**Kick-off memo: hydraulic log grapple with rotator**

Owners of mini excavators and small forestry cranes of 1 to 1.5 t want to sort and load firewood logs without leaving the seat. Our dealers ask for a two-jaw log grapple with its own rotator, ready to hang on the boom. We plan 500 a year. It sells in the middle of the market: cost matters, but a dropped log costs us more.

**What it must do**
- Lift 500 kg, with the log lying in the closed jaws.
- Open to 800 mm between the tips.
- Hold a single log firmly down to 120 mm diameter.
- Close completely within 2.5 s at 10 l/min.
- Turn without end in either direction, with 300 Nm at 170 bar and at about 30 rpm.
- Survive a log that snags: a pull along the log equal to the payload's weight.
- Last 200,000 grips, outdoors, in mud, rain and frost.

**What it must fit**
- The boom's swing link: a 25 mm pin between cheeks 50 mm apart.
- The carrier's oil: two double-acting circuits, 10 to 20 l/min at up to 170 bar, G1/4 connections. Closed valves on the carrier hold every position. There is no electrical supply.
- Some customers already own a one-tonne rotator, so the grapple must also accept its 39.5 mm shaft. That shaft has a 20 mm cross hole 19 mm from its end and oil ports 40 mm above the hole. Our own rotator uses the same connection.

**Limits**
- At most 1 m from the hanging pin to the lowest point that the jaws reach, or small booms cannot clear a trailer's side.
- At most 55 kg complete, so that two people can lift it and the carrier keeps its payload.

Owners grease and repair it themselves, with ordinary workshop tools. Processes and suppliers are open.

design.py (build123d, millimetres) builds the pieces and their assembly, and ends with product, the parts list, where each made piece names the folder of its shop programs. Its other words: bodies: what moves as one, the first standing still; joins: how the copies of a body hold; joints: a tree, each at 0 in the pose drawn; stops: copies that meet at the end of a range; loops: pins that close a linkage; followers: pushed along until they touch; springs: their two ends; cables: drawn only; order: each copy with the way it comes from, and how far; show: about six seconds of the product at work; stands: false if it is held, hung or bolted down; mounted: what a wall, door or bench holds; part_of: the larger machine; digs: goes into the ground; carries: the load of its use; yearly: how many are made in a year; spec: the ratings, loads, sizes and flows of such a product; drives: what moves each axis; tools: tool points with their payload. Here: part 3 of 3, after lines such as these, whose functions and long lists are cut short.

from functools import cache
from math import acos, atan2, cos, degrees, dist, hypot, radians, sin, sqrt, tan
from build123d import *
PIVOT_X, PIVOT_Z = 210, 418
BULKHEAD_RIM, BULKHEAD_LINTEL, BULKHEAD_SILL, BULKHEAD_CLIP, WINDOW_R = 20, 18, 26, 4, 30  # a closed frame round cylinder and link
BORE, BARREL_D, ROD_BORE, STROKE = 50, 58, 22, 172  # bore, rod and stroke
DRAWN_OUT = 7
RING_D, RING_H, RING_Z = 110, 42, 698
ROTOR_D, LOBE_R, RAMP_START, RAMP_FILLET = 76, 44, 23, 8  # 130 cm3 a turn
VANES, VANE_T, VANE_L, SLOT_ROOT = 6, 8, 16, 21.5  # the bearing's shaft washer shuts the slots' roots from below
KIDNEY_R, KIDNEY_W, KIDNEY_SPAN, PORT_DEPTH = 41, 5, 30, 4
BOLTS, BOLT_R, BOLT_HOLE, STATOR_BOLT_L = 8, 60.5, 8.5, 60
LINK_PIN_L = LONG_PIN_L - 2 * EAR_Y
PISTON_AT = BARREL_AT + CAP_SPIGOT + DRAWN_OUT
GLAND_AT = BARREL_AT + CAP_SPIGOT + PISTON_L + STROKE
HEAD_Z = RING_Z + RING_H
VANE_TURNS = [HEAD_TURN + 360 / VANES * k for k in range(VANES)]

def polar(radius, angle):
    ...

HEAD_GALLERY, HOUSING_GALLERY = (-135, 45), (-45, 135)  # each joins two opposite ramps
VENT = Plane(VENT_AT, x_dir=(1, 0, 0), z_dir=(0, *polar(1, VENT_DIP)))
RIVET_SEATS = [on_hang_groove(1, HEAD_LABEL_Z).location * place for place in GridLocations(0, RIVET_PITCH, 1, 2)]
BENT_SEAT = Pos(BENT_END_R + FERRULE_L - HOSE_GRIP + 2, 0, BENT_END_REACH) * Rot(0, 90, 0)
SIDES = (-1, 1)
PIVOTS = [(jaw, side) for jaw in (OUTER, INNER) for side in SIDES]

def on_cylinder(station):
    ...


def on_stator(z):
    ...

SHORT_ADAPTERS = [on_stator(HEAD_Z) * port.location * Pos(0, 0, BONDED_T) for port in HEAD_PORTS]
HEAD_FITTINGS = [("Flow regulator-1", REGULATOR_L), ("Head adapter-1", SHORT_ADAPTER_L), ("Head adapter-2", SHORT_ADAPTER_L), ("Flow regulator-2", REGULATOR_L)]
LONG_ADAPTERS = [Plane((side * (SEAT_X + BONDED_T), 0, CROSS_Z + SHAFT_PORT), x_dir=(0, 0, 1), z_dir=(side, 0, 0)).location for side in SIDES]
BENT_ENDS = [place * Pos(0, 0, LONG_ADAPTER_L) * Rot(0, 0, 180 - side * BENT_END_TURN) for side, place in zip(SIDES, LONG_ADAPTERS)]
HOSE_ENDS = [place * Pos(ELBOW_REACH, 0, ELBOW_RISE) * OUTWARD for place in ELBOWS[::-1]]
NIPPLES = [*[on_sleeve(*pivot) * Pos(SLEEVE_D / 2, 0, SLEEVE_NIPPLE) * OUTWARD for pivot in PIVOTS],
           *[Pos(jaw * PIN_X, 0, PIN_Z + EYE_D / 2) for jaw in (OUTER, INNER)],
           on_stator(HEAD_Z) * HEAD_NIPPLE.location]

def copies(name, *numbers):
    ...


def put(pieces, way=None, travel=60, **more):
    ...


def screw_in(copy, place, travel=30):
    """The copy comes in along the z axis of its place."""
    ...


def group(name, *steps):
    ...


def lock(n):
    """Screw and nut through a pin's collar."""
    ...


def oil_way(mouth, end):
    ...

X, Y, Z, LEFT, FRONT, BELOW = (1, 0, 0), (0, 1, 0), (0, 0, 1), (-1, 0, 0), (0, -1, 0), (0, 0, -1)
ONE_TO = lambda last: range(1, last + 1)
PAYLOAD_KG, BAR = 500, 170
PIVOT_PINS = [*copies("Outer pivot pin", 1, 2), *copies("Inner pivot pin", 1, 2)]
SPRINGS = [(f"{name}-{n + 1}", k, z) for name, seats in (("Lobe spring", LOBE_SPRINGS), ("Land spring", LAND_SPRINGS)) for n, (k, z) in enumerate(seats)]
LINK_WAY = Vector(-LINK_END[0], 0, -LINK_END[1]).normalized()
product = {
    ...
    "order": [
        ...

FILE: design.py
        group("inner half", put("@inner jaw"), put("@rod", Z, 100), put(copies("Spacer", 3, 4), Z), put("Rod pin-1", Y, 170), *lock(2)),
        group("frame", put("Top plate-1"), put("Socket-1", Z), put("Socket bead-1", in_place="poured"), put("Bulkhead-1", BELOW), put("Saddle-1", BELOW),
              *[{"put": [f"Wall rib-{n}"], "path": [[0, -side * 2 * BULKHEAD_RIM, 0], [2 * PIVOT_X, 0, 0]]} for n, side in enumerate(SIDES, 1)],
              put("Side wall-1", FRONT), put("Side wall-2", Y), put(copies("Roof bead", 1, 2), in_place="poured"),
              put(copies("Pivot sleeve", 1, 3), FRONT, 70), put(copies("Pivot sleeve", 2, 4), Y, 70),
              put(copies("Pivot bush", 1, 3, 6, 8), FRONT, 30), put(copies("Pivot bush", 2, 4, 5, 7), Y, 30),
              *[screw_in(f"Grease nipple-{n}", NIPPLES[n - 1]) for n in ONE_TO(4)], put("Rating plate-1", FRONT)),
        *[group(f"flag pin {n}", put(PIVOT_PINS[n - 1]), put(f"Pin flag-{n}", (0, side, 0))) for n, (_, side) in enumerate(PIVOTS, 1)],
        group("rotor", put("Rotor-1"), put(copies("Oil plug", 1, 2), Z), put(copies("Oil plug", 3, 4), BELOW), *[put(seal, Z) for seal in copies("Swivel seal", 3, 2, 1)],
              put("Bearing shaft washer-1", BELOW, 120)),
        # Each vane goes down its slot after the cam ring, with its two springs pressed right into their pockets
        *[group(f"sprung vane {k + 1}", put(f"Vane-{k + 1}"), put([spring for spring, under, _ in SPRINGS if under == k], (*polar(-1, VANE_TURNS[k]), 0), 20))
          for k in range(VANES)],
        group("head", put("Head-1"), put("Face O-ring-2", BELOW), put(copies("Guard bush", 1, 2), Z), put(copies("Guard screw", 1, 2), Z),
              screw_in("Grease nipple-7", NIPPLES[6]), screw_in("Vent plug-1", on_stator(HEAD_Z) * VENT.location), put("Rotator plate-1", Y),
              *[screw_in(f"Plate rivet-{n}", on_stator(HEAD_Z) * seat) for n, seat in enumerate(RIVET_SEATS, 1)]),
        group("rotator", put("Lower housing-1"), put("Shaft seal-1", Z), put("Shaft wiper-1", BELOW), put("Shim-1", Z),
              put("Bearing housing washer-1", Z), put("Face O-ring-1", Z), put("@rotor", Z, 130), put("Dowel-1", Z), put("Cam ring-1", Z, 120),
              *[put(f"@sprung vane {n}", Z) for n in ONE_TO(VANES)], put("@head", Z, 80), put(copies("Stator bolt", *ONE_TO(BOLTS)), BELOW, 80)),
        # The gland is screwed home with the rod still drawn out; the inner jaw is then pushed up to its pivots
        put("@frame"), put("@outer half", LINK_WAY, 520), put("@inner half", LEFT, 380),
        {"put": ["Link pin-1"], "path": [[0, LINK_PIN_L + 5, 0], [0, 0, -120]]}, *lock(3),
        *[put(f"{name}{n}", (0, side, 0)) for name in ("@flag pin ", "Flag washer-", "Flag screw-") for n, (_, side) in enumerate(PIVOTS, 1)],
        *[put(copies(name, 1, 2), Z) for name in ("Retaining ring", "Elbow O-ring", "Elbow")], *[screw_in(f"Hose end-{n}", place, 20) for n, place in enumerate(HOSE_ENDS, 1)],
        put("@rotator", Z), put("Cross bolt-1", LEFT, 110), put("Cross washer-1", X, 30), put("Cross nut-1", X, 30),
        *[screw_in(copy, place) for n, place in enumerate(SHORT_ADAPTERS + LONG_ADAPTERS, 1)
          for copy in (f"Bonded seal-{n}", *((HEAD_FITTINGS[n - 1][0], f"Dust cap-{n}") if n <= 4 else (f"Shaft adapter-{n - 4}", f"Bent hose end-{n - 4}")))],
    ],
    "show": [{"move": {"stroke": 120}, "seconds": 1.5}, {"move": {"rotate": 200}, "seconds": 1.5}, {"move": {"stroke": STROKE - DRAWN_OUT}, "seconds": 0.6},
             {"move": {"rotate": 360}, "seconds": 1.2}, {"move": {"stroke": 0}, "seconds": 1.8}],
    "spec": {
        "grams": 48000,
        "mates": [["Head-1", "G1/4"], ["Rotor-1", "G1/4"], ["Port boss-1", "G1/4"]],
        "work": [{"drive": "stroke", "by": "fluid", "out": "outer jaw", "travel": 98, "newtons": 2e6, "rated": 33000}],
        "loads": [{"joint": "rotate", "newton_metres": 325}, {"in": "Barrel-1", "bar": BAR}, {"in": "Cam ring-1", "bar": BAR}],
        "flows": [oil_way(SHORT_ADAPTERS[0], on_stator(HEAD_Z - PORT_DEPTH) * Pos(*polar(ROTOR_D / 2 + 1, HEAD_GALLERY[1]))),
                  oil_way(SHORT_ADAPTERS[3], on_stator(RING_Z + PORT_DEPTH) * Pos(*polar(ROTOR_D / 2 + 1, HOUSING_GALLERY[0]))),
                  oil_way(SHORT_ADAPTERS[1], BENT_ENDS[0] * BENT_SEAT * Pos(0, 0, -2)),
                  oil_way(SHORT_ADAPTERS[2], BENT_ENDS[1] * BENT_SEAT * Pos(0, 0, -2)),
                  oil_way(HOSE_ENDS[0], on_cylinder(GLAND_AT - STROKE / 2) * Pos(0, (BORE + ROD_BORE) / 4)),
                  oil_way(HOSE_ENDS[1], on_cylinder(PISTON_AT - DRAWN_OUT / 2))],
    },
}
